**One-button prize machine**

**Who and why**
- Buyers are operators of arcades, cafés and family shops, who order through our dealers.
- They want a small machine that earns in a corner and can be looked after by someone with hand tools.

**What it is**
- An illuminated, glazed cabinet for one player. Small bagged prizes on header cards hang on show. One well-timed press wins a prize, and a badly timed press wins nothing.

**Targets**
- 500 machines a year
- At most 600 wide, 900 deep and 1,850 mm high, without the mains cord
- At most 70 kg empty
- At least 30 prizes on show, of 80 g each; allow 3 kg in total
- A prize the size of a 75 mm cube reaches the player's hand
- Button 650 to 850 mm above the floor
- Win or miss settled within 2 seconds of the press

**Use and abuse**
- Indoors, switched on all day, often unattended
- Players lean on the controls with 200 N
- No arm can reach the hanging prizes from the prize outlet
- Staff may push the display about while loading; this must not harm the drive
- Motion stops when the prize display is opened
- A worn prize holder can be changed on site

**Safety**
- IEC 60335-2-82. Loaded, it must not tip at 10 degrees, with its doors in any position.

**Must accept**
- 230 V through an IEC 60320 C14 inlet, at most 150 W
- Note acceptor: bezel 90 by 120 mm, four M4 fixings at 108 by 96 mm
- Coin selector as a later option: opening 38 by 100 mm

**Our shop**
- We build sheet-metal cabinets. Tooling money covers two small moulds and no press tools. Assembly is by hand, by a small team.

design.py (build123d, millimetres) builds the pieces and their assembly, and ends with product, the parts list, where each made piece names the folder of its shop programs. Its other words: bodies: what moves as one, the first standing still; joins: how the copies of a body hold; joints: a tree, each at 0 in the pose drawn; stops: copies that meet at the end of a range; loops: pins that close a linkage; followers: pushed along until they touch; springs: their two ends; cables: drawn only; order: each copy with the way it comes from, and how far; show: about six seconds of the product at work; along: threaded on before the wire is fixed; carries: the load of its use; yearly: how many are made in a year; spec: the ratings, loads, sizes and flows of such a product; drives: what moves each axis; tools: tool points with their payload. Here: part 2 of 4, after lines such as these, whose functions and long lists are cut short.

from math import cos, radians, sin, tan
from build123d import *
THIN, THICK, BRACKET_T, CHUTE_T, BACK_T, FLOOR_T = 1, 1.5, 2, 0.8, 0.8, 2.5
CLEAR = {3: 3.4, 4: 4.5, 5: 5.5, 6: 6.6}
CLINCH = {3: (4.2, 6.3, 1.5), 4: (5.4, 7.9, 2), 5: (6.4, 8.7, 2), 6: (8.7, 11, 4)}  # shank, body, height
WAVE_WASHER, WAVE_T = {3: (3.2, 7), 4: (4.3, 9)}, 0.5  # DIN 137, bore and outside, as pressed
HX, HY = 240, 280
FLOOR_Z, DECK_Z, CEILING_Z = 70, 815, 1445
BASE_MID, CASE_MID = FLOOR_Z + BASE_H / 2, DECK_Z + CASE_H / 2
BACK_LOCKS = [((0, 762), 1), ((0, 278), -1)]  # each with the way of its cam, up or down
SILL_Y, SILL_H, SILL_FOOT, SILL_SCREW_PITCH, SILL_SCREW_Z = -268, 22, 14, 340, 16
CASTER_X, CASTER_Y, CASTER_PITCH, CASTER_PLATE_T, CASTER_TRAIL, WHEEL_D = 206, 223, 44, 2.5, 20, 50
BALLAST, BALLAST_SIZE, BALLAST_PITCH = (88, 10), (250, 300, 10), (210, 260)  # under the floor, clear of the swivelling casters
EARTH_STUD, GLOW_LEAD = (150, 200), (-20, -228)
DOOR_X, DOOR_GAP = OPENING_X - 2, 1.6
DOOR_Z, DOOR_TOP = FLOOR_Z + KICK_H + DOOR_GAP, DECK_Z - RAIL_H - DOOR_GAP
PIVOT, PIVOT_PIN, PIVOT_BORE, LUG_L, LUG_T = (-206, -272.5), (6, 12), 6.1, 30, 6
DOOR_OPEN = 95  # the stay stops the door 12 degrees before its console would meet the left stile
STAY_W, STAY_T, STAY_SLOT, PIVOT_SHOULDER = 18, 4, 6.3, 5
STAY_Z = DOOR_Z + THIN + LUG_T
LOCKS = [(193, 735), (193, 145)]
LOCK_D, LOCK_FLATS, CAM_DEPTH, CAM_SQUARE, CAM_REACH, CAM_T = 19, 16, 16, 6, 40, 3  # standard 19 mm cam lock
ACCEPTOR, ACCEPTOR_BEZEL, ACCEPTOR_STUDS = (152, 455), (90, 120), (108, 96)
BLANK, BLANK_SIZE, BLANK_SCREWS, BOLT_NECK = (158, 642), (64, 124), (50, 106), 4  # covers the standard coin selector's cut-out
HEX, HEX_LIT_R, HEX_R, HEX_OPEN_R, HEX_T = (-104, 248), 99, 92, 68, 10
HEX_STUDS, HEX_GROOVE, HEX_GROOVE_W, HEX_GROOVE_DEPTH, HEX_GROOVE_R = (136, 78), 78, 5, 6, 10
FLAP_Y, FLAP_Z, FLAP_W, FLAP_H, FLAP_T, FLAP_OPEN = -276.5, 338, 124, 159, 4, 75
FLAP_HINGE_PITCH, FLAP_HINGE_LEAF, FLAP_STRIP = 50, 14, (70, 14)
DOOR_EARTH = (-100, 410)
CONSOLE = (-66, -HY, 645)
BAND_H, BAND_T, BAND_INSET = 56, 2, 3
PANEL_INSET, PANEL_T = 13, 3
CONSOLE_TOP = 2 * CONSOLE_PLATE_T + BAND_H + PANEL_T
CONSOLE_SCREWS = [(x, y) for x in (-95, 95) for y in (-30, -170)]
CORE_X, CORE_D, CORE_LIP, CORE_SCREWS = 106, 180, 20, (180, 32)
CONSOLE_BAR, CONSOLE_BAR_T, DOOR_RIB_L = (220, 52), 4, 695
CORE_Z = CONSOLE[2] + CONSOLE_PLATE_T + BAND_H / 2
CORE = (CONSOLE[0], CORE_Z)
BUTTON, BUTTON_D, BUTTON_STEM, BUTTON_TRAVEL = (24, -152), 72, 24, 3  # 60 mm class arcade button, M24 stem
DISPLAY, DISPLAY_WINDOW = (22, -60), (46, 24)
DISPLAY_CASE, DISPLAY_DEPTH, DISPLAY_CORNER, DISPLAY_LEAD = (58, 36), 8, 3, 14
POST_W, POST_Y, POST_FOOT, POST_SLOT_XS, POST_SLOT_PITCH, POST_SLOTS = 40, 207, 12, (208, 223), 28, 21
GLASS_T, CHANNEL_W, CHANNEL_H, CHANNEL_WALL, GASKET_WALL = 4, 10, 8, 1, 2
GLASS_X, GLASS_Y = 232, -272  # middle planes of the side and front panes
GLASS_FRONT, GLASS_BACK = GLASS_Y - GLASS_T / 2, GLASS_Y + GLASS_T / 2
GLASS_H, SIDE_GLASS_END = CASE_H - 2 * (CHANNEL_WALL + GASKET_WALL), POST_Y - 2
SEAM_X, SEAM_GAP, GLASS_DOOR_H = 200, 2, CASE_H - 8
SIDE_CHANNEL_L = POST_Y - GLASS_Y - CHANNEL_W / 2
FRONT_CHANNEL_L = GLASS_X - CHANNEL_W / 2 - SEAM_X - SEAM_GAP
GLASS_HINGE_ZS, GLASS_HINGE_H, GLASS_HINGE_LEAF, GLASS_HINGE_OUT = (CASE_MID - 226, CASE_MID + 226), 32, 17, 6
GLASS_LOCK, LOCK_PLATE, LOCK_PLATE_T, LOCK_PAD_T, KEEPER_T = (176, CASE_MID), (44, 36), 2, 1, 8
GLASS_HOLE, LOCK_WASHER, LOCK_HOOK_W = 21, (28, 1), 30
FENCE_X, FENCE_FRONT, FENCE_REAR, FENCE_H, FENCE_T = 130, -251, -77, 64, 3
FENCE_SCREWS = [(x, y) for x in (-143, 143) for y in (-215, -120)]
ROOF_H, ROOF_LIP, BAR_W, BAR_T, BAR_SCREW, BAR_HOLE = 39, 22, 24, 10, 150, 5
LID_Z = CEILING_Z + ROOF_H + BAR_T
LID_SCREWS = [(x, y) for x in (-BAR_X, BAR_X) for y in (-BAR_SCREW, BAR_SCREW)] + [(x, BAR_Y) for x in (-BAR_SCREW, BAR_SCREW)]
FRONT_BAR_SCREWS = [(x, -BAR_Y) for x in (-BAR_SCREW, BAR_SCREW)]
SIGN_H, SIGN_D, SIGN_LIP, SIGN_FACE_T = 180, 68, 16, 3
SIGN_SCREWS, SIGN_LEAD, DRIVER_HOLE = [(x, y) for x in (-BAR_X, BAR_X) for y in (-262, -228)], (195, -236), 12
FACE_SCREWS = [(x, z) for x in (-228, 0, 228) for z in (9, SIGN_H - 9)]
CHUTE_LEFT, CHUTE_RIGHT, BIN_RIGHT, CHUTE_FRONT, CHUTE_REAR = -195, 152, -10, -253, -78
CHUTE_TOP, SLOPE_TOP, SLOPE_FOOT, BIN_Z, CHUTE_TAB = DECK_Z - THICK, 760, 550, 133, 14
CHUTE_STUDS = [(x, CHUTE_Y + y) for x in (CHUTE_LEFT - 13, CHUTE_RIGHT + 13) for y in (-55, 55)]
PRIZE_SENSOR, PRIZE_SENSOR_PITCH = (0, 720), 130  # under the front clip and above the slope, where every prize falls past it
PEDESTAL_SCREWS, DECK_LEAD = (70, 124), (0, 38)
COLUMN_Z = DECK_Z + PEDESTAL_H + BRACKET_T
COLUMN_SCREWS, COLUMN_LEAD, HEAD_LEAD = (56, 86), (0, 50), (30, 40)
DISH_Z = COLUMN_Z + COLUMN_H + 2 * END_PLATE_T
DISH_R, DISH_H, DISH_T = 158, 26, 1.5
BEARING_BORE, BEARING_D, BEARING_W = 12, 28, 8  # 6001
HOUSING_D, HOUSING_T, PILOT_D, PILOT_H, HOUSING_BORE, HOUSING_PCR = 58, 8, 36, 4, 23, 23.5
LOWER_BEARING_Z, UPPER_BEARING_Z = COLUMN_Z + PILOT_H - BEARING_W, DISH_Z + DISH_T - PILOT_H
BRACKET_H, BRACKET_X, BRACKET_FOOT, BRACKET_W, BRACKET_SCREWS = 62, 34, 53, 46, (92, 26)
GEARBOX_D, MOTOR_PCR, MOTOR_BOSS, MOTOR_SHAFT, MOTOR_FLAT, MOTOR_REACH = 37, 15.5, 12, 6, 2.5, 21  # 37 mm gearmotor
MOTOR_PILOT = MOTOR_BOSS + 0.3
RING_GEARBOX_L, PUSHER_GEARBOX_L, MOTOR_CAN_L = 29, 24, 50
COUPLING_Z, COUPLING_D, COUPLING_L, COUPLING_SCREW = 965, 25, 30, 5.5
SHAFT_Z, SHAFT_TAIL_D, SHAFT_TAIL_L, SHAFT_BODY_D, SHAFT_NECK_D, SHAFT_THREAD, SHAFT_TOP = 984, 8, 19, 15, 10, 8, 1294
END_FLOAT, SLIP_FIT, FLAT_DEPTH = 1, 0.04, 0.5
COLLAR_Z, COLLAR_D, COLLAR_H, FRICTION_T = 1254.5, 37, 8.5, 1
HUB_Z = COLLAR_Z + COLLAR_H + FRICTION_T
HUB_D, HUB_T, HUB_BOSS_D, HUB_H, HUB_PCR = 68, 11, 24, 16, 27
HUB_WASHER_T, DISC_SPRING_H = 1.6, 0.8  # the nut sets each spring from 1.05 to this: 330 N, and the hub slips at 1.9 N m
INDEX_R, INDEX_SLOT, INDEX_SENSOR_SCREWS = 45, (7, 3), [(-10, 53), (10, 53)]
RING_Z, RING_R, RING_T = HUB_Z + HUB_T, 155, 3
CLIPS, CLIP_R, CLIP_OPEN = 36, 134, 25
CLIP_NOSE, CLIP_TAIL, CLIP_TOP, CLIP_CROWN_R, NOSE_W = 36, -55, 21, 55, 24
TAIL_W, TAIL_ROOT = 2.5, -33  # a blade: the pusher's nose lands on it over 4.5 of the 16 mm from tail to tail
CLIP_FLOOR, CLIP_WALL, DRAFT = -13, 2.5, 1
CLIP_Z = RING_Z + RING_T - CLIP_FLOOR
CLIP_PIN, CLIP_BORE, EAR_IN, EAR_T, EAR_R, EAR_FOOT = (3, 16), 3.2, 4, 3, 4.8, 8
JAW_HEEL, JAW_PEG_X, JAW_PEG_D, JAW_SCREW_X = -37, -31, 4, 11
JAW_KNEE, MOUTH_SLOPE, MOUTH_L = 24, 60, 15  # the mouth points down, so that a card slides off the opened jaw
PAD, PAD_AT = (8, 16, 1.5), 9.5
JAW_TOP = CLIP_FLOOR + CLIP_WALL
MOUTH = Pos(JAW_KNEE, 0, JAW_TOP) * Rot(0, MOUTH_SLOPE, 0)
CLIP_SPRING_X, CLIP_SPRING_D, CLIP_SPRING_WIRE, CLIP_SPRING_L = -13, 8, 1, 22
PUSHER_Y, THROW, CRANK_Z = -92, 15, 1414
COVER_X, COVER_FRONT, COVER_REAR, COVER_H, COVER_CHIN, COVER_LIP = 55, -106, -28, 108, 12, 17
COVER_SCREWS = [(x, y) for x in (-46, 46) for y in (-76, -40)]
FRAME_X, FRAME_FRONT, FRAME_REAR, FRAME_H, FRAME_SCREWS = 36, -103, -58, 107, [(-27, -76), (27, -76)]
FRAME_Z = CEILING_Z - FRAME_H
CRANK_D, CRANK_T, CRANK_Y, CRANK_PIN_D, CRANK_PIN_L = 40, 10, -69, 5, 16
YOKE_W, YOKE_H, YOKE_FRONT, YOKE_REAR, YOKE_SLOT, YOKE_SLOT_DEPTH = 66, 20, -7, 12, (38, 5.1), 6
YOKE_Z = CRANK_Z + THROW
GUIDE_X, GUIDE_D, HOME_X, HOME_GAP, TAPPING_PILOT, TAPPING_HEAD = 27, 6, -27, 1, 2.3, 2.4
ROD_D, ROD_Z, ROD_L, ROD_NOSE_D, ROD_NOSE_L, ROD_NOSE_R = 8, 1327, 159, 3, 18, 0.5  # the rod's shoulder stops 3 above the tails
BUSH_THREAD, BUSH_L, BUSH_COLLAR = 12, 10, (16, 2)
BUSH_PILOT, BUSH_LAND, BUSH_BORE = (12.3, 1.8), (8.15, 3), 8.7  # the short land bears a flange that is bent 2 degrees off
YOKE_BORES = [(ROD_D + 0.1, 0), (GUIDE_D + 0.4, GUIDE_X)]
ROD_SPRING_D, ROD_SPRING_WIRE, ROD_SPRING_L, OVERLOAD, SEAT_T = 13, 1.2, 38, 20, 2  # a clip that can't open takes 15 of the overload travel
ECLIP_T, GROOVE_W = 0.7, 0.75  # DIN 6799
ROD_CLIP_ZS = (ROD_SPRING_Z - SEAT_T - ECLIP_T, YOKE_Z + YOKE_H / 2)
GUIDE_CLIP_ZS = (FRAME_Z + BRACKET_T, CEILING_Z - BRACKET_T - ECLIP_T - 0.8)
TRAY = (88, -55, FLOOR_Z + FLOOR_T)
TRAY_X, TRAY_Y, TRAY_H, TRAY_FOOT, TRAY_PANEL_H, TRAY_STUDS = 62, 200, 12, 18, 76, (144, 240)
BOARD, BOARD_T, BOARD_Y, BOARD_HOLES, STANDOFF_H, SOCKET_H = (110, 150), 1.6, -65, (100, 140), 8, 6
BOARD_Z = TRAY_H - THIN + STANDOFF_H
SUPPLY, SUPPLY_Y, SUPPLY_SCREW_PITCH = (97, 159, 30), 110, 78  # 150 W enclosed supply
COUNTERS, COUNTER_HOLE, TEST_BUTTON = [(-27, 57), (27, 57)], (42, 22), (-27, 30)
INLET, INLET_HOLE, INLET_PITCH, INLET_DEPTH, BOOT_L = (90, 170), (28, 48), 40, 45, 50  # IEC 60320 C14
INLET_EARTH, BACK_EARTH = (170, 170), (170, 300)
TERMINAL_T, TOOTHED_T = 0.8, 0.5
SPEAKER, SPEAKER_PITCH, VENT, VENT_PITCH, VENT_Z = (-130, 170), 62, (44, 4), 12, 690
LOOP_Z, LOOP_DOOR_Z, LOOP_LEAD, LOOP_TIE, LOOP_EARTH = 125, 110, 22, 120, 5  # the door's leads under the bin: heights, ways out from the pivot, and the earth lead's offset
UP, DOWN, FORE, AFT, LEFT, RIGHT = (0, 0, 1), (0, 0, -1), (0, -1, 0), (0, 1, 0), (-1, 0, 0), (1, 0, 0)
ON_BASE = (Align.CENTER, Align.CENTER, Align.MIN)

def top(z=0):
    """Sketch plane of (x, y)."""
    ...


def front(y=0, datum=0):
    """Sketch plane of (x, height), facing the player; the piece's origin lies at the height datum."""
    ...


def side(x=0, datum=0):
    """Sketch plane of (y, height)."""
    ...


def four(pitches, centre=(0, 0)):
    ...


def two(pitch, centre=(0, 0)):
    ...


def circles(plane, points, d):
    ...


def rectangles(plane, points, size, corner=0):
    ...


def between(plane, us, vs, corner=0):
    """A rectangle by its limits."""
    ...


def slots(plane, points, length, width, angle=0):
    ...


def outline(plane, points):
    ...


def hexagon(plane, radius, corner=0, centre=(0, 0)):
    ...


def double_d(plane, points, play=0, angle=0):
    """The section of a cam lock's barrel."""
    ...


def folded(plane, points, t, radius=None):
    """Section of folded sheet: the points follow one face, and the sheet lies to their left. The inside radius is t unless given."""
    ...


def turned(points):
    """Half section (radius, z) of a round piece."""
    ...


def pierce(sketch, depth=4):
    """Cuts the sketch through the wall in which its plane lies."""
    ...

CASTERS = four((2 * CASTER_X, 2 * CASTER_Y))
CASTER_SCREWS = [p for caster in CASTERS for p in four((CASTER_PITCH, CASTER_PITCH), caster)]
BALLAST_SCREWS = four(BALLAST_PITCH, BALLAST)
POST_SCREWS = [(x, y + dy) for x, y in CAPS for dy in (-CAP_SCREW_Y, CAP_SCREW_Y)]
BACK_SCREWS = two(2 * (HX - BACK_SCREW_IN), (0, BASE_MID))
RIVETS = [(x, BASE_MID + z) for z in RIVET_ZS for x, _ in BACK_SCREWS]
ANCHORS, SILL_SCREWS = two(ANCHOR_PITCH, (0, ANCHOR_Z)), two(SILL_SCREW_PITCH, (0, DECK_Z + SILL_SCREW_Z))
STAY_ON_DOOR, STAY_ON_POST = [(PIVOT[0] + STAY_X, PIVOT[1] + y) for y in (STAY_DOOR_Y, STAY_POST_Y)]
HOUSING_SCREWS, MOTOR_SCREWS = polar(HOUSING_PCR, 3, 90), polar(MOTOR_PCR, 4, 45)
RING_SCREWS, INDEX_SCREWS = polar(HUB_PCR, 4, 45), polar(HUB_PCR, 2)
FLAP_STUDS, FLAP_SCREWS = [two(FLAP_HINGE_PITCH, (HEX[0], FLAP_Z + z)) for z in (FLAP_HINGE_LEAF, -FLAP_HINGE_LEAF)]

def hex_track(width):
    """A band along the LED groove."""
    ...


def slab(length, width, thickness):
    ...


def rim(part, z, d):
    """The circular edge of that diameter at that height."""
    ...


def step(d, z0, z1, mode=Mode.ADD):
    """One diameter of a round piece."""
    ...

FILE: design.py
LEAD_IN, PILOT_FIT, BEARING_SEAT = 0.5, 0.2, BEARING_D - 0.01


def make_bearing_housing():
    with BuildPart() as part:
        step(HOUSING_D, -HOUSING_T, 0)
        step(PILOT_D - PILOT_FIT, 0, PILOT_H)
        with Locations((0, 0, PILOT_H)):
            CounterBoreHole(HOUSING_BORE / 2, BEARING_SEAT / 2, BEARING_W)  # M7 seat of a 6001
        chamfer(rim(part, PILOT_H, BEARING_SEAT) + rim(part, PILOT_H, PILOT_D - PILOT_FIT) + rim(part, 0, HOUSING_D), LEAD_IN)
        with Locations(*HOUSING_SCREWS):
            Hole(CLEAR[4] / 2)
    return part.part


JOURNAL_D = BEARING_BORE + 0.01  # k6
SHAFT_STEPS = [  # diameter, and its upper end above the shaft's foot
    (SHAFT_TAIL_D - SLIP_FIT, SHAFT_TAIL_L),
    (JOURNAL_D, LOWER_BEARING_Z + BEARING_W - SHAFT_Z),
    (SHAFT_BODY_D, UPPER_BEARING_Z - END_FLOAT - SHAFT_Z),
    (BEARING_BORE - SLIP_FIT, COLLAR_Z - SHAFT_Z),  # the upper bearing finds its own height on the welded column, and is bonded there
    (SHAFT_NECK_D - SLIP_FIT, HUB_Z + HUB_H - 1 - SHAFT_Z),
    (SHAFT_THREAD, SHAFT_TOP - SHAFT_Z),
]
SHAFT_RELIEF, FLAT_L = (6.2, 2.5), 6
SHAFT_FLATS = [(SHAFT_TAIL_D / 2 - FLAT_DEPTH, COUPLING_Z + COUPLING_L - COUPLING_SCREW - SHAFT_Z), (SHAFT_NECK_D / 2 - FLAT_DEPTH, COLLAR_Z + COLLAR_H / 2 - SHAFT_Z)]


def make_ring_shaft():
    ends = [0] + [z for _, z in SHAFT_STEPS]
    with BuildPart() as part:
        for (d, z1), z0 in zip(SHAFT_STEPS, ends):
            step(d, z0, z1)
        for k, end in ((0, 0), (1, 1), (3, 4), (4, 5), (5, 6)):
            chamfer(rim(part, ends[end], SHAFT_STEPS[k][0]), 0.3 if k == 3 else LEAD_IN)
        revolve(between(Plane.XZ, (SHAFT_RELIEF[0] / 2, SHAFT_THREAD), (ends[5], ends[5] + SHAFT_RELIEF[1])), Axis.Z, mode=Mode.SUBTRACT)
        for y, z in SHAFT_FLATS:
            extrude(rectangles(front(-y), [(0, z)], (SHAFT_BODY_D, FLAT_L)), 2, mode=Mode.SUBTRACT)
    return part.part


def set_screw_disc(d, height, bore):
    """A reamed disc with a radial M4 toward -y, cleared down to its last 8 mm."""
    with BuildPart() as part:
        step(d, 0, height)
        Hole(bore / 2)
        chamfer(rim(part, height, d) + rim(part, height, bore), LEAD_IN)
        extrude(circles(front(), [(0, height / 2)], 4), d, mode=Mode.SUBTRACT)
        extrude(circles(front(-bore / 2 - 8), [(0, height / 2)], CLEAR[4]), d, mode=Mode.SUBTRACT)
    return part.part


def make_drive_collar():
    return set_screw_disc(COLLAR_D, COLLAR_H, SHAFT_NECK_D)


def washer(bore, outside, thickness):
    with BuildPart() as part:
        Cylinder(outside / 2, thickness, align=ON_BASE)
        Hole(bore / 2)
    return part.part


def make_friction_washer():
    return washer(SHAFT_NECK_D + 0.5, COLLAR_D - 2 * LEAD_IN, FRICTION_T)


def make_ring_hub():
    with BuildPart() as part:
        step(HUB_D, 0, HUB_T)
        step(HUB_BOSS_D - PILOT_FIT, HUB_T, HUB_H)
        Hole(SHAFT_NECK_D / 2)
        chamfer(rim(part, HUB_T, HUB_D) + rim(part, HUB_H, HUB_BOSS_D - PILOT_FIT) + rim(part, HUB_H, SHAFT_NECK_D), LEAD_IN)
        with Locations(*RING_SCREWS):
            Hole(4 / 2)  # M4
        with Locations(*INDEX_SCREWS):
            Hole(3 / 2)  # M3
    return part.part


def make_index_disc():
    """One slot for each clip; the wide one is home."""
    with BuildPart() as part:
        with BuildSketch():
            Circle(INDEX_R)
            Circle(COLLAR_D / 2 + 1, mode=Mode.SUBTRACT)
            with PolarLocations(INDEX_R, CLIPS):
                Rectangle(2 * INDEX_SLOT[0], INDEX_SLOT[1], mode=Mode.SUBTRACT)
            with PolarLocations(INDEX_R, 1, 90):
                Rectangle(2 * INDEX_SLOT[0], 2 * INDEX_SLOT[1], mode=Mode.SUBTRACT)
        extrude(amount=THIN)
        with Locations(*INDEX_SCREWS):
            Hole(CLEAR[3] / 2)
    return part.part


def make_clip_ring():
    with BuildPart() as part:
        Cylinder(RING_R, RING_T, align=ON_BASE)
        Hole(HUB_BOSS_D / 2)
        with Locations(*RING_SCREWS):
            Hole(CLEAR[4] / 2)
        with PolarLocations(CLIP_R + JAW_SCREW_X, CLIPS):
            Hole(CLEAR[3] / 2)
        with PolarLocations(CLIP_R + JAW_PEG_X, CLIPS):
            Hole((JAW_PEG_D + 0.2) / 2)
    return part.part


# ---------------------------------------------------------------- clip


def mouth(along, above):
    """A point (x, z) by its way down the jaw's sloping face."""
    point = (MOUTH * Pos(along, 0, above)).position
    return point.X, point.Z


def make_clip_jaw():
    """Moulded along z; a side core forms the pin's holes."""
    lean = tan(radians(DRAFT)) * (5 - JAW_TOP)
    with BuildPart() as ear:
        with BuildSketch(front(-EAR_IN)):
            with BuildLine():
                Polyline((-EAR_R, 0), (-EAR_FOOT, JAW_TOP), (EAR_FOOT, JAW_TOP), (EAR_R, 0))
                ThreePointArc((EAR_R, 0), (0, EAR_R - 0.2), (-EAR_R, 0))
            make_face()
        extrude(amount=EAR_T)
        extrude(outline(side(), [(-EAR_IN, JAW_TOP), (-EAR_IN - lean, 5), (lean - EAR_IN - EAR_T, 5), (-EAR_IN - EAR_T, JAW_TOP)]), EAR_FOOT + 1, both=True, mode=Mode.INTERSECT)
    with BuildPart() as part:
        with BuildSketch(top(CLIP_FLOOR - MOUTH_L)) as plan:
            Polygon((JAW_HEEL, -6), (CLIP_NOSE, -NOSE_W / 2), (CLIP_NOSE, NOSE_W / 2), (JAW_HEEL, 6), align=None)
            fillet(plan.vertices(), 2)
        extrude(amount=2 * MOUTH_L, taper=DRAFT)
        extrude(folded(front(), [mouth(MOUTH_L, 0), mouth(0, 0), (JAW_HEEL, JAW_TOP)], CLIP_WALL, 1), NOSE_W, both=True, mode=Mode.INTERSECT)
        add(ear.part)
        add(ear.part.mirror(Plane.XZ))
        extrude(circles(top(JAW_TOP), [(JAW_SCREW_X, 0)], 6.4), 6, taper=DRAFT)
        extrude(circles(top(JAW_TOP), [(CLIP_SPRING_X, 0)], 5.6), 2.5, taper=10)
        extrude(circles(top(CLIP_FLOOR), [(JAW_PEG_X, 0)], JAW_PEG_D), -2.5)
        chamfer(part.edges().filter_by(GeomType.CIRCLE).sort_by_distance((JAW_PEG_X, 0, CLIP_FLOOR - 2.5))[0], LEAD_IN)
        with Locations((JAW_SCREW_X, 0)):
            Hole(TAPPING_PILOT / 2)
        pierce(circles(front(), [(0, 0)], CLIP_BORE), NOSE_W)
    return part.part


def make_clip_lever():
    """A T section that runs out into a blade, moulded along y and parted in its middle plane."""
    seat, back, heel_x = JAW_TOP + CLIP_SPRING_L, 2 * PAD[2] + CLIP_WALL, -7
    heel_z = (JAW_TOP - heel_x * sin(radians(CLIP_OPEN))) / cos(radians(CLIP_OPEN))  # meets the jaw when fully open
    tip = mouth(MOUTH_L - 0.5, back)
    shoulder = (tip[0] - (CLIP_TOP - tip[1]) / tan(radians(MOUTH_SLOPE)), CLIP_TOP)
    with BuildPart() as part:
        extrude(folded(front(), [tip, shoulder, (TAIL_ROOT, CLIP_TOP)], CLIP_WALL, CLIP_CROWN_R), NOSE_W / 2 + 1, both=True, taper=DRAFT)
        plan = [(TAIL_ROOT, TAIL_W / 2), (CLIP_NOSE + 1, NOSE_W / 2)]
        extrude(outline(top(), plan + [(x, -y) for x, y in plan[::-1]]), 30, both=True, mode=Mode.INTERSECT)
        # Under a hard finger the blade's end lands on the ring, just after the heel
        web = [(TAIL_ROOT, CLIP_TOP), (CLIP_TAIL, CLIP_TOP), (CLIP_TAIL, seat), (heel_x - 0.5, seat), (heel_x, heel_z), (-4, heel_z), (8, 0), (16, -2.5), mouth(1, back - 1.5),
               (22, 0), (13.5, 8), (3, 14.5), (-9, 18.5), (TAIL_ROOT + 10, CLIP_TOP - 1), (TAIL_ROOT, CLIP_TOP - 1)]
        extrude(outline(front(), web), TAIL_W / 2, both=True)
        extrude(circles(front(), [(0, 0)], 8), EAR_IN - 0.1, both=True, taper=DRAFT)
        extrude(between(front(), (CLIP_SPRING_X - 5, CLIP_SPRING_X + 5), (seat, seat + 2)), 4.5, both=True, taper=DRAFT)
        with Locations((CLIP_SPRING_X, 0, seat - 2.5)):
            Cone(2.2, 2.8, 3, align=ON_BASE)
        pierce(circles(front(), [(0, 0)], CLIP_BORE), NOSE_W)
    return part.part


def make_clip_pad():
    """Cut square from strip, without a die."""
    return slab(*PAD)


def make_clip_spring():
    return washer(CLIP_SPRING_D - 2 * CLIP_SPRING_WIRE, CLIP_SPRING_D, CLIP_SPRING_L)


# ---------------------------------------------------------------- pusher


def make_pusher_frame():
    web = front(FRAME_REAR, FRAME_Z)
    with BuildPart() as part:
        extrude(folded(side(), [(FRAME_FRONT, 0), (FRAME_REAR, 0), (FRAME_REAR, FRAME_H), (FRAME_FRONT, FRAME_H)], BRACKET_T), FRAME_X, both=True)
        with Locations((0, PUSHER_Y)):
            Hole((BUSH_THREAD + 0.5) / 2)
        with Locations((GUIDE_X, PUSHER_Y)):
            Hole((GUIDE_D + 0.2) / 2)
        pierce(circles(top(FRAME_H), FRAME_SCREWS, CLINCH[4][0]))
        pierce(circles(web, [(0, CRANK_Z)], MOTOR_PILOT))
        pierce(circles(web, [(x, CRANK_Z + z) for x, z in MOTOR_SCREWS], CLEAR[3]))
        pierce(circles(web, [(HOME_X, YOKE_Z)], 8.5))
    return part.part


def make_pusher_cover():
    x, lip, lip_l = COVER_X, COVER_X - COVER_LIP, COVER_REAR - COVER_FRONT - COVER_LIP - 4
    with BuildPart() as part:
        extrude(folded(top(-COVER_H), [(-x, COVER_REAR), (-x, COVER_FRONT), (x, COVER_FRONT), (x, COVER_REAR)], THIN), COVER_H - 2 * THIN)
        with BuildSketch(front(COVER_FRONT + THIN)):
            with BuildLine():
                chin = ThreePointArc((2 * THIN - x, -COVER_H), (0, -COVER_H - COVER_CHIN), (x - 2 * THIN, -COVER_H))
                Line(chin @ 1, chin @ 0)
            make_face()
        extrude(amount=THIN)
        extrude(folded(front(COVER_REAR), [(x, -20), (x, 0), (lip, 0)], THIN), lip_l)
        extrude(folded(front(COVER_REAR), [(-lip, 0), (-x, 0), (-x, -20)], THIN), lip_l)
        pierce(circles(top(), COVER_SCREWS, CLINCH[4][0]))
    return part.part


def make_crank():
    with BuildPart() as part:
        add(set_screw_disc(CRANK_D, CRANK_T, MOTOR_SHAFT))
        with Locations((0, THROW)):
            Hole((CRANK_PIN_D - 0.02) / 2)
    return part.part


def make_yoke():
    with BuildPart() as part:
        extrude(between(top(), (-YOKE_W / 2, YOKE_W / 2), (YOKE_FRONT, YOKE_REAR)), YOKE_H / 2, both=True)
        for d, x in YOKE_BORES:
            with Locations((x, 0)):
                Hole(d / 2)
        extrude(slots(front(YOKE_REAR), [(0, 0)], *YOKE_SLOT), YOKE_SLOT_DEPTH, mode=Mode.SUBTRACT)
        pierce(circles(front(), [(HOME_X, 0)], TAPPING_PILOT), YOKE_REAR)  # the home sensor sees this screw's head
    return part.part


def grooved_rod(d, length, groove_d, grooves):
    with BuildPart() as part:
        step(d, 0, length)
        chamfer(part.edges().filter_by(GeomType.CIRCLE), LEAD_IN)
        for z in grooves:
            revolve(between(Plane.XZ, (groove_d / 2, d), (z, z + GROOVE_W)), Axis.Z, mode=Mode.SUBTRACT)
    return part.part


def make_pusher_rod():
    """On a miss only the thin nose goes down between two tails."""
    with BuildPart() as part:
        step(ROD_NOSE_D, 0, ROD_NOSE_L)
        fillet(rim(part, 0, ROD_NOSE_D), ROD_NOSE_R)
        with Locations((0, 0, ROD_NOSE_L)):
            add(grooved_rod(ROD_D, ROD_L - ROD_NOSE_L, 6, [z - ROD_Z - ROD_NOSE_L for z in ROD_CLIP_ZS]))
    return part.part


def make_guide_rod():
    return grooved_rod(GUIDE_D, FRAME_H, 4, [z - FRAME_Z for z in GUIDE_CLIP_ZS])


BUSH_RELIEF = (10.6, 1.5)


def make_rod_bush():
    """Piloted in the frame; the rod runs only in the short land at its threaded end."""
    neck = BUSH_PILOT[1] + BUSH_RELIEF[1]
    with BuildPart() as part:
        step(BUSH_COLLAR[0], -BUSH_COLLAR[1], 0)
        step(BUSH_PILOT[0], 0, BUSH_PILOT[1])
        step(BUSH_RELIEF[0], BUSH_PILOT[1], neck)
        step(BUSH_THREAD, neck, BUSH_L)
        Hole(BUSH_LAND[0] / 2)
        step(BUSH_BORE, -BUSH_COLLAR[1], BUSH_L - BUSH_LAND[1], Mode.SUBTRACT)
        chamfer(rim(part, BUSH_L, BUSH_THREAD) + rim(part, BUSH_L, BUSH_LAND[0]), LEAD_IN)
    return part.part


SEAT_D, SEAT_SLEEVE_D = 15, 10


def make_spring_seat():
    """Its sleeve guides the spring and stops the yoke before the coils close."""
    with BuildPart() as part:
        step(SEAT_D, -SEAT_T, 0)
        step(SEAT_SLEEVE_D, 0, ROD_SPRING_L - OVERLOAD)
        Hole((ROD_D + 0.1) / 2)
    return part.part


def make_overload_spring():
    return washer(ROD_SPRING_D - 2 * ROD_SPRING_WIRE, ROD_SPRING_D, ROD_SPRING_L)


# ---------------------------------------------------------------- electrics

SUPPLY_SCREWS = [(0, -SUPPLY_SCREW_PITCH / 2), (0, SUPPLY_SCREW_PITCH / 2)]


def make_electrics_tray():
    """Its upturned front is the service panel."""
    x, z, foot = TRAY_X - THIN, TRAY_H - THIN, TRAY_X + TRAY_FOOT
    panel = front(-TRAY_Y)
    with BuildPart() as part:
        extrude(folded(front(TRAY_Y), [(-foot, 0), (-x, 0), (-x, z), (x, z), (x, 0), (foot, 0)], THIN), 2 * TRAY_Y - 40)
        extrude(folded(side(), [(-TRAY_Y, TRAY_PANEL_H), (-TRAY_Y, z), (0, z)], THIN), TRAY_X - 2 * THIN, both=True)
        with GridLocations(*TRAY_STUDS, 2, 2):
            Hole(5 / 2)
        with Locations(*four(BOARD_HOLES, (0, BOARD_Y))):
            Hole(CLINCH[3][0] / 2)
        with Locations(*[(x, SUPPLY_Y + y) for x, y in SUPPLY_SCREWS]):
            Hole(CLEAR[3] / 2)
        pierce(rectangles(panel, COUNTERS, COUNTER_HOLE))
        pierce(circles(panel, [TEST_BUTTON], 12))
    return part.part


def make_main_board():
    with BuildPart() as part:
        Box(*BOARD, BOARD_T, align=ON_BASE)
        with GridLocations(*BOARD_HOLES, 2, 2):
            Hole(3.2 / 2)
    return part.part


# ---------------------------------------------------------------- standard parts


def key_socket(z, across, depth):
    extrude(hexagon(top(z), across / 2 / cos(radians(30))), -depth, mode=Mode.SUBTRACT)


def make_button_screw(d, length):
    head, high, key = {3: (5.7, 1.65, 2), 4: (7.6, 2.2, 2.5), 5: (9.5, 2.75, 3), 6: (10.5, 3.3, 4)}[d]
    with BuildPart() as part:
        with BuildSketch(Plane.XZ):
            with BuildLine():
                Polyline((0.25 * head, high), (0, high), (0, -length), (d / 2, -length), (d / 2, 0), (head / 2, 0))
                RadiusArc((0.25 * head, high), (head / 2, 0), 0.45 * head)
            make_face()
        revolve(axis=Axis.Z)
        key_socket(high, key, 0.6 * high)
    return part.part


def make_cap_screw(length):
    with BuildPart() as part:
        step(4, -length, 0)
        step(7, 0, 4)
        key_socket(4, 3, 2.2)
    return part.part


def make_shoulder_screw():
    with BuildPart() as part:
        step(5, -PIVOT_SHOULDER - LUG_T, -PIVOT_SHOULDER)
        step(6, -PIVOT_SHOULDER, 0)
        step(10, 0, 4)
        key_socket(4, 3, 2.5)
    return part.part


def make_cup_bolt():
    """Its square neck holds it while the nut is turned; the head has no drive."""
    with BuildPart() as part:
        with BuildSketch(Plane.XZ):
            with BuildLine():
                Polyline((0, 2), (0, -10), (2, -10), (2, 0), (4.5, 0))
                RadiusArc((0, 2), (4.5, 0), 6.1)
            make_face()
        revolve(axis=Axis.Z)
        extrude(rectangles(top(), [(0, 0)], (BOLT_NECK, BOLT_NECK), 0.4), -2)
    return part.part


def make_blind_rivet():
    """As set, through two thin sheets."""
    with BuildPart() as part:
        revolve(turned([(1.1, 1.3), (2.5, 1.1), (4, 0.3), (4, 0), (2, 0), (2, -2 * THIN), (2.8, -2 * THIN), (2.8, -3.2), (2, -4), (2, -5), (1.1, -5)]), Axis.Z)
    return part.part


def make_clevis_pin(d, length, grip, groove, clip_t):
    """A headed pin with a groove for an E-clip."""
    with BuildPart() as part:
        step(d, -length, 0)
        step(1.5 * d + 0.5, 0, d / 3)
        chamfer(rim(part, -length, d), 0.1 * d)
        revolve(between(Plane.XZ, (groove / 2, d), (-grip - clip_t - 0.05, -grip)), Axis.Z, mode=Mode.SUBTRACT)
    return part.part


def make_set_screw():
    with BuildPart() as part:
        step(4, -8, 0)
        chamfer(rim(part, -8, 4), 0.5)
        key_socket(0, 2, 3)
    return part.part


def make_tapping_screw(length):
    with BuildPart() as part:
        revolve(turned([(0, -length), (0.3, -length), (1.45, 2.3 - length), (1.45, 0), (2.75, 0), (2.75, 1.4), (1.8, TAPPING_HEAD), (0, TAPPING_HEAD)]), Axis.Z)
        key_socket(TAPPING_HEAD, 2, 1.3)
    return part.part


def make_nut(d, across, high, insert=0):
    with BuildPart() as part:
        extrude(hexagon(top(), across / 2 / cos(radians(30))), high)
        if insert:
            step(0.9 * across, high, high + insert)
        Hole(d / 2)
    return part.part


def make_dome_nut():
    with BuildPart() as part:
        add(make_nut(3, 5.5, 2.4, 1))
        with Locations((0, 0, 3.4)):
            Sphere(2.6, 0, align=ON_BASE)
        step(3, 0, 3.6, Mode.SUBTRACT)
    return part.part


def make_clinch_nut(d):
    shank, body, high = CLINCH[d]
    with BuildPart() as part:
        step(shank, -0.9, 0)
        step(body, 0, high)
        Hole(d / 2)
    return part.part


def make_pin(d, length):
    with BuildPart() as part:
        step(d, 0, length)
        chamfer(rim(part, length, d), 0.1 * min(d, length))
    return part.part


def make_e_clip(groove, outside, thickness=ECLIP_T):
    with BuildPart() as part:
        with BuildSketch():
            Circle(outside / 2)
            Circle(groove / 2, mode=Mode.SUBTRACT)
            Rectangle(0.85 * groove, outside, align=(Align.CENTER, Align.MIN), mode=Mode.SUBTRACT)
        extrude(amount=thickness)
    return part.part


def make_disc_spring():
    with BuildPart() as part:
        revolve(turned([(4.1, 0), (8, DISC_SPRING_H - 0.6), (8, DISC_SPRING_H), (4.1, 0.6)]), Axis.Z)
    return part.part


def make_grommet(hole):
    with BuildPart() as part:
        step(hole + 4, -1.5, 0)
        step(hole, 0, THICK)
        step(hole + 2, THICK, THICK + 1.5)
        Hole(hole / 2 - 2)
    return part.part


def make_cable_bush(hole):
    with BuildPart() as part:
        step(hole, -10, 0)
        step(hole + 3, 0, 1.5)
        Hole(hole / 2 - 1)
    return part.part


def make_ring_terminal():
    with BuildPart() as part:
        step(8, 0, TERMINAL_T)
        extrude(between(top(), (0, 16), (-2, 2)), TERMINAL_T)
        extrude(between(top(), (8, 16), (-2, 2)), 4)
        Hole(4.3 / 2)
    return part.part


# ---------------------------------------------------------------- bought units


def make_gearmotor(gearbox):
    with BuildPart() as part:
        step(GEARBOX_D, -gearbox, 0)
        step(GEARBOX_D - 2, -gearbox - MOTOR_CAN_L, -gearbox)
        step(MOTOR_BOSS, 0, 6)
        step(MOTOR_SHAFT + 0.05, -12, 6, Mode.SUBTRACT)
        step(20.1, -8.05, -3.95, Mode.SUBTRACT)
        with Locations(*MOTOR_SCREWS):
            Hole(3 / 2, 6)
        extrude(rectangles(top(-gearbox - MOTOR_CAN_L), [(0, 0)], (12, 6)), -4)  # two-pole socket
    return part.part


def make_motor_output():
    with BuildPart() as part:
        step(MOTOR_SHAFT - 0.02, -11.9, MOTOR_REACH)
        step(20, -8, -4)
        chamfer(rim(part, MOTOR_REACH, MOTOR_SHAFT - 0.02), 0.3)
        extrude(between(front(-MOTOR_FLAT), (-3, 3), (MOTOR_REACH - 12, MOTOR_REACH)), 1, mode=Mode.SUBTRACT)
    return part.part


def make_coupling():
    with BuildPart() as part:
        step(COUPLING_D, 0, 11)
        step(COUPLING_D - 1, 11, COUPLING_L - 11)
        step(COUPLING_D, COUPLING_L - 11, COUPLING_L)
        step(MOTOR_SHAFT, 0, 12, Mode.SUBTRACT)
        step(SHAFT_TAIL_D, COUPLING_L - 12, COUPLING_L, Mode.SUBTRACT)
        extrude(circles(front(), [(0, COUPLING_SCREW), (0, COUPLING_L - COUPLING_SCREW)], 4), COUPLING_D, mode=Mode.SUBTRACT)
    return part.part


def make_index_sensor():
    disc = HUB_Z - THIN / 2 - DISH_Z - DISH_T
    with BuildPart() as part:
        extrude(slots(top(), [(0, 0)], 27, 7), 3)
        extrude(between(top(), (-4, 4), (-14, 3.5)), disc + 6)
        pierce(between(side(), (-15, -6), (disc - 2.5, disc + 2.5)), 5)
        with Locations(*[(x, 0) for x, _ in INDEX_SENSOR_SCREWS]):
            Hole(CLEAR[3] / 2)
    return part.part


def make_prize_sensor():
    with BuildPart() as part:
        extrude(rectangles(top(), [(0, 0)], (PRIZE_SENSOR_PITCH + 12, 28), 3), 2)
        extrude(rectangles(top(), [(0, 0)], (PRIZE_SENSOR_PITCH - 14, 28), 3), 16)
        with Locations(*two(PRIZE_SENSOR_PITCH)):
            Hole(CLEAR[3] / 2)
    return part.part


def make_caster_plate():
    with BuildPart() as part:
        extrude(rectangles(top(), [(0, 0)], (60, 60), 6), -CASTER_PLATE_T)
        step(38, -7, -CASTER_PLATE_T)
        step(10, -12.1, -7)
        step(16, -14, -12.1)
        with GridLocations(CASTER_PITCH, CASTER_PITCH, 2, 2):
            Hole(CLEAR[6] / 2)
    return part.part


def make_caster_fork(brake=False):
    axle = (CASTER_TRAIL, WHEEL_D / 2 - FLOOR_Z)
    with BuildPart() as part:
        with BuildSketch(front()):
            Polygon((-14, -12), (axle[0] - 6, axle[1] - 5), (axle[0] + 8, axle[1]), (24, -12), align=None)
            with Locations(axle):
                Circle(8)
        extrude(amount=13, both=True)
        pierce(between(front(), (-20, 40), (-60, -12)), 10.6)
        step(38, -12, -7.05)
        extrude(between(top(-12), (0, 24), (-13, 13)), 2)
        extrude(circles(front(), [axle], 6), 15, both=True)
        step(10.1, -12, -7, Mode.SUBTRACT)
        if brake:
            extrude(folded(front(), [(22, -13), (36, -13), (48, -24), (66, -22)], 2), 12, both=True)
    return part.part


def make_caster_wheel():
    with BuildPart() as part:
        Cylinder(WHEEL_D / 2, 21)
        fillet(part.edges().filter_by(GeomType.CIRCLE), 4)
        Hole(6.1 / 2)
    return part.part


def sector(radius, z0, z1, start, arc):
    """A wedge about z."""
    with BuildPart() as part:
        revolve(between(Plane.XZ.rotated((0, 0, start)), (0, radius), (z0, z1)), Axis.Z, arc)
    return part.part


def make_lock_body():
    with BuildPart() as part:
        step(28, 0, 5)
        chamfer(rim(part, 5, 28), 2.5)
        extrude(double_d(top(), [(0, 0)]), -14)
        Hole(12.1 / 2)
        add(sector(7.3, -12.05, -8.95, -100, 110), mode=Mode.SUBTRACT)
    return part.part


def make_lock_plug():
    with BuildPart() as part:
        step(12, -CAM_DEPTH, 4.5)
        add(sector(7.2, -12, -9, -10, 20))
        extrude(rectangles(top(-CAM_DEPTH), [(0, 0)], (CAM_SQUARE, CAM_SQUARE)), 0.2 - CAM_T)
        step(4, -20, -9, Mode.SUBTRACT)
        revolve(between(Plane.XZ, (3, 4.5), (0, 5)), Axis.Z, mode=Mode.SUBTRACT)  # for a tubular key
    return part.part

def make_glass_hinge(way):
    """One leaf, a U that grips the pane's edge: -1 the fixed one with the pin, 1 the door's."""
    h, out = GLASS_HINGE_H / 2, GLASS_HINGE_OUT
    with BuildPart() as part:
        extrude(between(top(), (0.3 * way, GLASS_HINGE_LEAF * way), (0, out + GLASS_T + 5), 1), h, both=True)
        pierce(between(top(), (SEAM_GAP * way, 30 * way), (out, out + GLASS_T)), h)
        extrude(circles(front(out + GLASS_T + 5), [(10 * way, -9), (10 * way, 9)], 6), -4)  # clamp screws
        if way < 0:
            step(7, -h, h)
            step(7.4, -6.05, 6.05, Mode.SUBTRACT)
            step(4, -h, h)
        else:
            step(7.4, -h, h, Mode.SUBTRACT)
            extrude(between(top(), (0.3, 6), (0, out)), 6, both=True)
            step(7, -6, 6)
            step(4.1, -h, h, Mode.SUBTRACT)
    return part.part


def make_flap_hinge(way):
    """One leaf, along x: 1 the door's with the pin, -1 the flap's."""
    y = -2.5 if way > 0 else -0.5
    with BuildPart() as part:
        extrude(between(side(), (y, y + 1), (0, 20 * way)), 35, both=True)
        if way > 0:
            extrude(circles(side(), [(0, 0)], 4.8), 35, both=True)
            pierce(circles(side(), [(0, 0)], 6.4), 15.1)
            extrude(circles(side(), [(0, 0)], 2.5), 35, both=True)
        else:
            for x in (-25, 25):
                pierce(circles(side(x), [(0, 0)], 6.4), 10)
            extrude(circles(side(), [(0, 0)], 4.8), 15, both=True)
            pierce(circles(side(), [(0, 0)], 2.6), 35)
        pierce(circles(front(), two(FLAP_HINGE_PITCH, (0, FLAP_HINGE_LEAF * way)), CLEAR[3]))
    return part.part


def make_glass_door():
    with BuildPart() as part:
        Box(2 * (SEAM_X - SEAM_GAP), GLASS_DOOR_H, GLASS_T, align=ON_BASE)
        with Locations((GLASS_LOCK[0], 0)):
            Hole(GLASS_HOLE / 2)
    return part.part


def make_lock_washer():
    """Its sleeve centres the barrel and keeps it off the glass."""
    with BuildPart() as part:
        step(LOCK_WASHER[0], 0, LOCK_WASHER[1])
        step(GLASS_HOLE - 0.2, 0.2 - GLASS_T, 0)
        Hole((LOCK_D + 0.2) / 2)
    return part.part


def make_note_acceptor():
    """z = 0 is the door's inner face, and the bezel points to +z."""
    with BuildPart() as part:
        extrude(rectangles(top(), [(0, 0)], ACCEPTOR_BEZEL, 3), 13)
        chamfer(part.edges().group_by(Axis.Z)[-1], 2)
        extrude(outline(side(), [(10, 13), (16, 46), (21, 46), (36, 34), (42, 13)]), 41, both=True)
        pierce(outline(side(), [(20, 47), (23, 4), (26, 4), (26, 13), (50, 13), (50, 47)]), 38)
        extrude(rectangles(top(), [(0, 0)], (ACCEPTOR_STUDS[0] + 12, 132), 3), -3)
        extrude(rectangles(top(), [(0, 0)], (86, 122), 3), -92)
        with GridLocations(*ACCEPTOR_STUDS, 2, 2):
            Hole(CLEAR[4] / 2)
    return part.part


def make_note_box():
    """Hangs under the acceptor, and leaves the coin selector's place free."""
    with BuildPart() as part:
        extrude(between(top(-32), (-43, 43), (-190, -61), 3), -60)
    return part.part


def make_button_body():
    with BuildPart() as part:
        step(BUTTON_D, 0, 10)
        fillet(rim(part, 10, BUTTON_D), 3)
        step(BUTTON_STEM, -24, 0)
        extrude(rectangles(top(-24), [(0, 0)], (20, 11)), -22)  # microswitch and lamp holder
        step(64.4, 3, 10, Mode.SUBTRACT)
        step(12.2, -10, 3, Mode.SUBTRACT)
        step(16.2, -12 - BUTTON_TRAVEL, -10, Mode.SUBTRACT)
    return part.part


def make_button_dome():
    with BuildPart() as part:
        with BuildSketch(Plane.XZ):
            with BuildLine():
                Polyline((0, 39), (0, -12), (8, -12), (8, -10), (6, -10), (6, 7), (32, 7))
                RadiusArc((0, 39), (32, 7), 32)
            make_face()
        revolve(axis=Axis.Z)
    return part.part


def make_display():
    with BuildPart() as part:
        extrude(rectangles(top(), [(0, 0)], [size - 0.5 for size in DISPLAY_WINDOW], 2), PANEL_T)
        extrude(rectangles(top(), [(0, 0)], DISPLAY_CASE, DISPLAY_CORNER), -DISPLAY_DEPTH)
    return part.part


def make_console_leds():
    x, y = CORE_X + 2, -CORE_D - 8
    with BuildPart() as part:
        extrude(folded(top(), [(-x, -10), (-x, y), (x, y), (x, -10)], 2, 5), 4, both=True)
    return part.part


def make_hex_leds():
    with BuildPart() as part:
        extrude(hex_track(3), 5)
    return part.part


def make_power_supply():
    with BuildPart() as part:
        Box(*SUPPLY, align=ON_BASE)
        extrude(between(top(16), (-45, 45), (SUPPLY[1] / 2 - 14, SUPPLY[1] / 2)), 14, mode=Mode.SUBTRACT)  # terminal strip
        extrude(circles(top(), SUPPLY_SCREWS, 3), 6, mode=Mode.SUBTRACT)
    return part.part


INLET_BODY, BOOT_Z, BOOT_WALL, TIE = [size - 0.5 for size in INLET_HOLE], 25 - INLET_DEPTH, 1.5, (4.8, 1.2)


def make_mains_inlet():
    with BuildPart() as part:
        extrude(rectangles(top(), [(0, 0)], (INLET_PITCH + 10, INLET_HOLE[1] + 10), 4), 3)
        extrude(rectangles(top(), [(0, 0)], INLET_BODY), -INLET_DEPTH)
        extrude(rectangles(top(3), [(0, 16)], (19, 12), 1), 4)  # rocker
        extrude(rectangles(top(3), [(0, 4)], (22, 7), 1), 1)  # fuse drawer
        extrude(rectangles(top(3), [(0, -12)], (24, 16), 2), -16, mode=Mode.SUBTRACT)
        with Locations(*two(INLET_PITCH)):
            Hole(CLEAR[3] / 2)
    return part.part


def round_inlet(z, wall):
    return rectangles(top(z), [(0, 0)], [size + 2 * wall for size in INLET_BODY], wall)


def make_inlet_boot():
    """Pulled over the inlet's body, it shrouds the live tabs."""
    with BuildPart() as part:
        extrude(round_inlet(BOOT_Z, BOOT_WALL), -BOOT_L)
        extrude(round_inlet(BOOT_Z, 0), BOOT_WALL - BOOT_L, mode=Mode.SUBTRACT)
        pierce(slots(top(BOOT_Z - BOOT_L), [(0, 0)], 21, 5))
    return part.part


def make_boot_tie():
    """Drawn tight round the boot."""
    z, squeezed = BOOT_Z - 8, BOOT_WALL - 0.1
    with BuildPart() as part:
        extrude(round_inlet(z, squeezed + TIE[1]), -TIE[0])
        extrude(round_inlet(z, squeezed), -TIE[0], mode=Mode.SUBTRACT)
        extrude(rectangles(top(z + 1), [(0, INLET_BODY[1] / 2 + BOOT_WALL + 3)], (8, 5), 1), -TIE[0] - 2)  # head
    return part.part


def make_cord_connector():
    with BuildPart() as part:
        extrude(rectangles(top(), [(0, 0)], (24, 16), 2), 42)
        step(11, 42, 58)
    return part.part


def make_wall_plug():
    with BuildPart() as part:
        revolve(turned([(0, 0), (5, 0), (7, 18), (18, 28), (18, 46), (0, 46)]), Axis.Z)
        extrude(circles(top(46), two(19), 4.8), 19)  # CEE 7/7
    return part.part


def make_snap_in(hole, depth, plunger=0):
    """A unit that snaps into 1 mm sheet: a counter, or the door switch."""
    with BuildPart() as part:
        extrude(rectangles(top(), [(0, 0)], [size + 4 for size in hole], 1), 2)
        extrude(rectangles(top(), [(0, 0)], [size - 0.2 for size in hole]), -depth)
        x = hole[0] / 2
        extrude(outline(front(), [(-x - 0.4, -THIN), (0.2 - x, -8), (x - 0.2, -8), (x + 0.4, -THIN)]), 3, both=True)
        if plunger:
            step(7, 2, plunger)
    return part.part


def make_test_button():
    with BuildPart() as part:
        revolve(turned([(0, -18), (5.8, -18), (5.8, -6), (6.35, -THIN), (5.9, -THIN), (5.9, 0), (7.5, 0), (7.5, 2), (4, 2), (4, 6), (0, 6)]), Axis.Z)
    return part.part


def make_speaker():
    with BuildPart() as part:
        extrude(rectangles(top(), [(0, 0)], (78, 78), 8), 1.5)
        revolve(turned([(0, 1.5), (35, 1.5), (20, 16), (22, 16), (22, 30), (0, 30)]), Axis.Z)
        revolve(turned([(0, 0), (33, 0), (10, 13), (0, 10)]), Axis.Z, mode=Mode.SUBTRACT)
        with GridLocations(SPEAKER_PITCH, SPEAKER_PITCH, 2, 2):
            Hole(CLEAR[4] / 2)
    return part.part


# ---------------------------------------------------------------- places


def at(point, z=UP, x=None):
    """A piece's place: its origin, and where its z and x point."""
    return Location(Plane(point, x or (AFT if z in (LEFT, RIGHT) else RIGHT), z))


def level(points, z, way=UP):
    return [at((x, y, z), way) for x, y in points]


def upright(points, y, way=FORE):
    return [at((x, y, z), way) for x, z in points]


def shifted(points, by):
    return [(u + by[0], v + by[1]) for u, v in points]


def copies(piece, places):
    return [place * piece for place in places]


DOOR_IN, FLOOR_TOP, ROOF_IN = THIN - HY, FLOOR_Z + FLOOR_T, CEILING_Z + THIN
DISH_TOP, MOTOR_Z, PANEL_Y = DISH_Z + DISH_T, COLUMN_Z - BRACKET_H, TRAY[1] - TRAY_Y
CONSOLE_HOLES = shifted(CONSOLE_SCREWS, CONSOLE)
BUTTON_AT, DISPLAY_AT = [(x, y, CONSOLE[2] + CONSOLE_TOP) for x, y in shifted([BUTTON, DISPLAY], CONSOLE)]
WALL_PLACES = [at((-HX, 0, BASE_MID)), at((HX, 0, BASE_MID), DOWN, LEFT)]
LOCK_PLATE_Y = GLASS_FRONT - LOCK_PAD_T - LOCK_PLATE_T
LOCK_PLACES = upright(LOCKS, -HY) + upright([GLASS_LOCK], LOCK_PLATE_Y) + [at((x, HY, z), AFT, (0, 0, way)) for (x, z), way in BACK_LOCKS]
LOCK_WALLS = [THIN, THIN, GLASS_BACK + LOCK_WASHER[1] + THIN - LOCK_PLATE_Y, THIN, THIN]  # between head and nut
CAM_SCREWS = [lock * at((0, 0, -CAM_DEPTH - CAM_T), DOWN) for lock in LOCK_PLACES]
PIVOT_PINS = [at((*PIVOT, DOOR_Z + THIN)), at((*PIVOT, DOOR_TOP - THIN), DOWN)]
PIVOT_GRIP, CLIP_GRIP, PIN_CLIP_T = THIN + DOOR_GAP + LUG_T + 0.4, 2 * (EAR_IN + EAR_T), 0.6
HINGE_PLACES = [at((-SEAM_X, GLASS_FRONT - GLASS_HINGE_OUT, z)) for z in GLASS_HINGE_ZS]
FORK_PLACES = [Location((x, y, FLOOR_Z), (0, 0, 180)) for x, y in CASTERS]
WHEEL_PLACES = [fork * at((CASTER_TRAIL, 0, WHEEL_D / 2 - FLOOR_Z), FORE) for fork in FORK_PLACES]
CLIP_PLACES = [Rot(0, 0, 360 * k / CLIPS - 90) * Pos(CLIP_R, 0, CLIP_Z) for k in range(CLIPS)]
CLIP_PINS = [clip * at((0, CLIP_GRIP / 2, 0), AFT) for clip in CLIP_PLACES]
SIDE_CHANNELS = [at((x, POST_Y - SIDE_CHANNEL_L / 2, z), way, AFT) for z, way in ((DECK_Z, UP), (CEILING_Z, DOWN)) for x in (-GLASS_X, GLASS_X)]
FRONT_CHANNELS = [at((s * (SEAM_X + SEAM_GAP + FRONT_CHANNEL_L / 2), GLASS_Y, z), way) for z, way in ((DECK_Z, UP), (CEILING_Z, DOWN)) for s in (-1, 1)]
SIDES = [(-1, LEFT, RIGHT), (1, RIGHT, LEFT)]  # sign, outward, inward
GLASS_IN, SIDE_GLASS_Y = GLASS_X - GLASS_T / 2, (SIDE_GLASS_END + GLASS_FRONT) / 2
STRIP_W = GLASS_IN - SEAM_X - SEAM_GAP
LED_L, EDGE_LED_L, SIGN_LED_ZS = 400, 600, (60, 120)
EARTH_PLACES = [at((*EARTH_STUD, FLOOR_TOP), UP, LEFT), at((DOOR_EARTH[0], DOOR_IN, DOOR_EARTH[1]), AFT, LEFT)] + [at((x, HY - THIN, z), FORE, LEFT) for x, z in (BACK_EARTH, INLET_EARTH)]
LOOP_WAY = Vector(AFT).rotate(Axis.Z, -DOOR_OPEN / 2)  # halves the door's swing, so that its leads are as slack open as shut
LOOP_TIE_PLACE = at(Vector(*PIVOT, BIN_Z) + LOOP_WAY * LOOP_TIE, DOWN, LOOP_WAY)
CRANK_PLACE = at((0, CRANK_Y, CRANK_Z), FORE)
SUPPLY_AT = (TRAY[0], TRAY[1] + SUPPLY_Y, FLOOR_TOP + TRAY_H)

# Hardware that is pressed into sheet, by the sheet that takes it
PRESSED = {
    "Clinch nut M3": {
        "Door sill-1": upright(SILL_SCREWS, SILL_Y + THIN, AFT),
        "Sign box-1": upright(shifted(FACE_SCREWS, (0, LID_Z)), SIGN_FACE_T + THICK - HY, AFT),
    },
    "Clinch nut M4": {
        "Side panel-1": upright(BACK_SCREWS[:1], HY - 2 * THIN),
        "Side panel-2": upright(BACK_SCREWS[1:], HY - 2 * THIN),
        "Floor pan-1": level(FRONT_BAR_SCREWS, FLOOR_TOP),
        "Deck-1": level(FENCE_SCREWS, CHUTE_TOP, DOWN),
        **{f"Console arm-{k}": level(holes, CORE_Z - BAND_H / 2 + THICK) + level(holes, CORE_Z + BAND_H / 2 - THICK, DOWN) for k, holes in ((1, CONSOLE_HOLES[:2]), (2, CONSOLE_HOLES[2:]))},
        "Roof-1": level(LID_SCREWS + SIGN_SCREWS, CEILING_Z + ROOF_H - THIN, DOWN),
        "Sign box-1": level(FRONT_BAR_SCREWS, LID_Z + THICK),
        "Pusher frame-1": level(FRAME_SCREWS, CEILING_Z - BRACKET_T, DOWN),
        "Pusher cover-1": level(COVER_SCREWS, CEILING_Z - THIN, DOWN),
    },
    "Clinch nut M5": {
        "Console bar-2": upright(four(CORE_SCREWS, CORE), -HY - CONSOLE_BAR_T),
        "Pedestal half-1": level(four(PEDESTAL_SCREWS)[::2], DECK_Z + THICK),
        "Pedestal half-2": level(four(PEDESTAL_SCREWS)[1::2], DECK_Z + THICK),
    },
    "Clinch nut M6": {"Floor pan-1": level(CASTER_SCREWS + BALLAST_SCREWS, FLOOR_TOP), "Deck-1": upright(ANCHORS, HY - THIN - THICK)},
    "Stud M3x8": {"Service door-1": upright(FLAP_STUDS, -HY, AFT)},
    "Stud M3x15": {"Hex bezel-1": upright(four(HEX_STUDS, HEX), -HY - HEX_T - THIN, AFT)},
    "Stud M4x10": {
        "Floor pan-1": level(four(TRAY_STUDS, TRAY) + [EARTH_STUD], FLOOR_Z),
        "Deck-1": level(CHUTE_STUDS, DECK_Z, DOWN),
        "Service door-1": upright(four(ACCEPTOR_STUDS, ACCEPTOR) + [DOOR_EARTH], -HY, AFT),
        "Inlet panel-1": upright(four((SPEAKER_PITCH, SPEAKER_PITCH), SPEAKER) + [INLET_EARTH], HY),
        "Back panel-1": upright([BACK_EARTH], HY),
    },
    "Standoff": {"Electrics tray-1": level(four(BOARD_HOLES, (TRAY[0], TRAY[1] + BOARD_Y)), FLOOR_TOP + TRAY_H - THIN)},
}

# Under each head that bears on acrylic, a wave washer keeps the pressure as the sheet creeps; the screw stops when it is nearly flat
WASHERS = {
    "Wave washer M3": {"sign face": upright(shifted(FACE_SCREWS, (0, LID_Z)), -HY)},
    "Wave washer M4": {
        "fence": level(FENCE_SCREWS, DECK_Z + FENCE_T),
        "glow": level(FRONT_BAR_SCREWS, FLOOR_Z - BAR_T, DOWN),
        "front bar": level(FRONT_BAR_SCREWS, LID_Z - BAR_T, DOWN),
        "console base": level(CONSOLE_HOLES, CONSOLE[2], DOWN),
        "console top": level(CONSOLE_HOLES, CONSOLE[2] + CONSOLE_TOP),
    },
}
ON_WASHERS = {use: [place * Pos(0, 0, WAVE_T) for place in places] for uses in WASHERS.values() for use, places in uses.items()}

# Screws, nuts and grommets, by what they serve. Set, housing and stay screws take liquid thread locker, which never goes near clear plastic
FITTED = {
    "Screw M3x6": {
        "ring motor": level(MOTOR_SCREWS, MOTOR_Z + BRACKET_T),
        "pusher motor": upright(shifted(MOTOR_SCREWS, (0, CRANK_Z)), FRAME_REAR - BRACKET_T),
        "index disc": level(INDEX_SCREWS, HUB_Z - THIN, DOWN),
        "sill": upright(SILL_SCREWS, SILL_Y),
        "board": level(four(BOARD_HOLES, (TRAY[0], TRAY[1] + BOARD_Y)), FLOOR_TOP + BOARD_Z + BOARD_T),
    },
    "Screw M3x4": {"supply": level(shifted(SUPPLY_SCREWS, SUPPLY_AT), SUPPLY_AT[2] - THIN, DOWN)},  # such a supply takes 3 mm of screw at most
    "Screw M3x10": {"index sensor": level(INDEX_SENSOR_SCREWS, DISH_TOP + 3)},
    "Screw M3x12": {"flap": upright(FLAP_SCREWS, FLAP_Y - 0.5)},
    "Screw M3x8": {
        "sign face": ON_WASHERS["sign face"],
        "inlet": upright(two(INLET_PITCH, INLET), HY + 3, AFT),
    },
    "Cam screw": {"cams": CAM_SCREWS[:2], "glass cam": CAM_SCREWS[2:3], "back cams": CAM_SCREWS[3:]},
    "Blank bolt": {"blank": upright(four(BLANK_SCREWS, BLANK), -HY - THICK)},
    "Blind rivet": {"inlet panel": upright(RIVETS, HY, AFT)},
    "Screw M4x8": {
        "back": upright(BACK_SCREWS, HY, AFT),
        "fence": ON_WASHERS["fence"],
        "column": level(four(COLUMN_SCREWS), COLUMN_Z - BRACKET_T, DOWN),
        "bracket": level(four(BRACKET_SCREWS), COLUMN_Z - BRACKET_T, DOWN),
        "frame": level(FRAME_SCREWS, ROOF_IN),
        "cover": level(COVER_SCREWS, ROOF_IN),
    },
    "Screw M4x12": {"ring": level(RING_SCREWS, RING_Z + RING_T)},
    "Screw M4x16": {
        "glow": ON_WASHERS["glow"],
        "front bar": ON_WASHERS["front bar"],
        "sign": level(SIGN_SCREWS, LID_Z + THICK),
        "lid": level(LID_SCREWS, LID_Z + THIN),
    },
    "Screw M4x20": {"console base": ON_WASHERS["console base"], "console top": ON_WASHERS["console top"]},
    "Screw M5x10": {
        "pedestal": level(four(PEDESTAL_SCREWS), CHUTE_TOP - THICK, DOWN),
        "posts": level(POST_SCREWS, CHUTE_TOP, DOWN),
        "roof": level(POST_SCREWS, ROOF_IN),
    },
    "Screw M5x12": {"console": upright(four(CORE_SCREWS, CORE), DOOR_IN + CONSOLE_BAR_T, AFT)},
    "Screw M6x10": {"casters": level(CASTER_SCREWS, FLOOR_Z - CASTER_PLATE_T, DOWN), "anchors": upright(ANCHORS, HY - THIN, AFT)},
    "Screw M6x20": {"ballast": level(BALLAST_SCREWS, FLOOR_Z - BALLAST_SIZE[2], DOWN)},
    "Housing screw": {"lower": level(HOUSING_SCREWS, COLUMN_Z - HOUSING_T, DOWN), "upper": level(HOUSING_SCREWS, DISH_TOP + HOUSING_T)},
    "Set screw": {
        "motor side": upright([(0, COUPLING_Z + COUPLING_SCREW)], -MOTOR_FLAT - 8),
        "shaft side": upright([(0, SHAFT_Z + SHAFT_FLATS[0][1])], -SHAFT_FLATS[0][0] - 8),
        "collar": upright([(0, SHAFT_Z + SHAFT_FLATS[1][1])], -SHAFT_FLATS[1][0] - 8),
        "crank": [CRANK_PLACE * at((0, -MOTOR_FLAT - 8, CRANK_T / 2), FORE)],
    },
    "Clip screw": {"clips": [clip * at((JAW_SCREW_X, 0, CLIP_FLOOR - RING_T), DOWN) for clip in CLIP_PLACES]},
    "Sensor screw": {"prize sensor": upright(two(PRIZE_SENSOR_PITCH, PRIZE_SENSOR), CHUTE_REAR + CHUTE_T + 2, AFT)},
    "Pivot screw": {"stay": level([STAY_ON_DOOR], STAY_Z + PIVOT_SHOULDER), "post": level([STAY_ON_POST], STAY_Z + PIVOT_SHOULDER)},
    "Dome nut": {"bezel": upright(four(HEX_STUDS, HEX), DOOR_IN, AFT)},
    "Flap nut": {"flap": upright(FLAP_SCREWS, FLAP_Y + 0.5 + FLAP_T + THICK, AFT)},
    "Nut M3": {
        "flap hinge": upright(FLAP_STUDS, DOOR_IN + 1, AFT),
        "inlet": upright(two(INLET_PITCH, INLET), HY - THIN),
    },
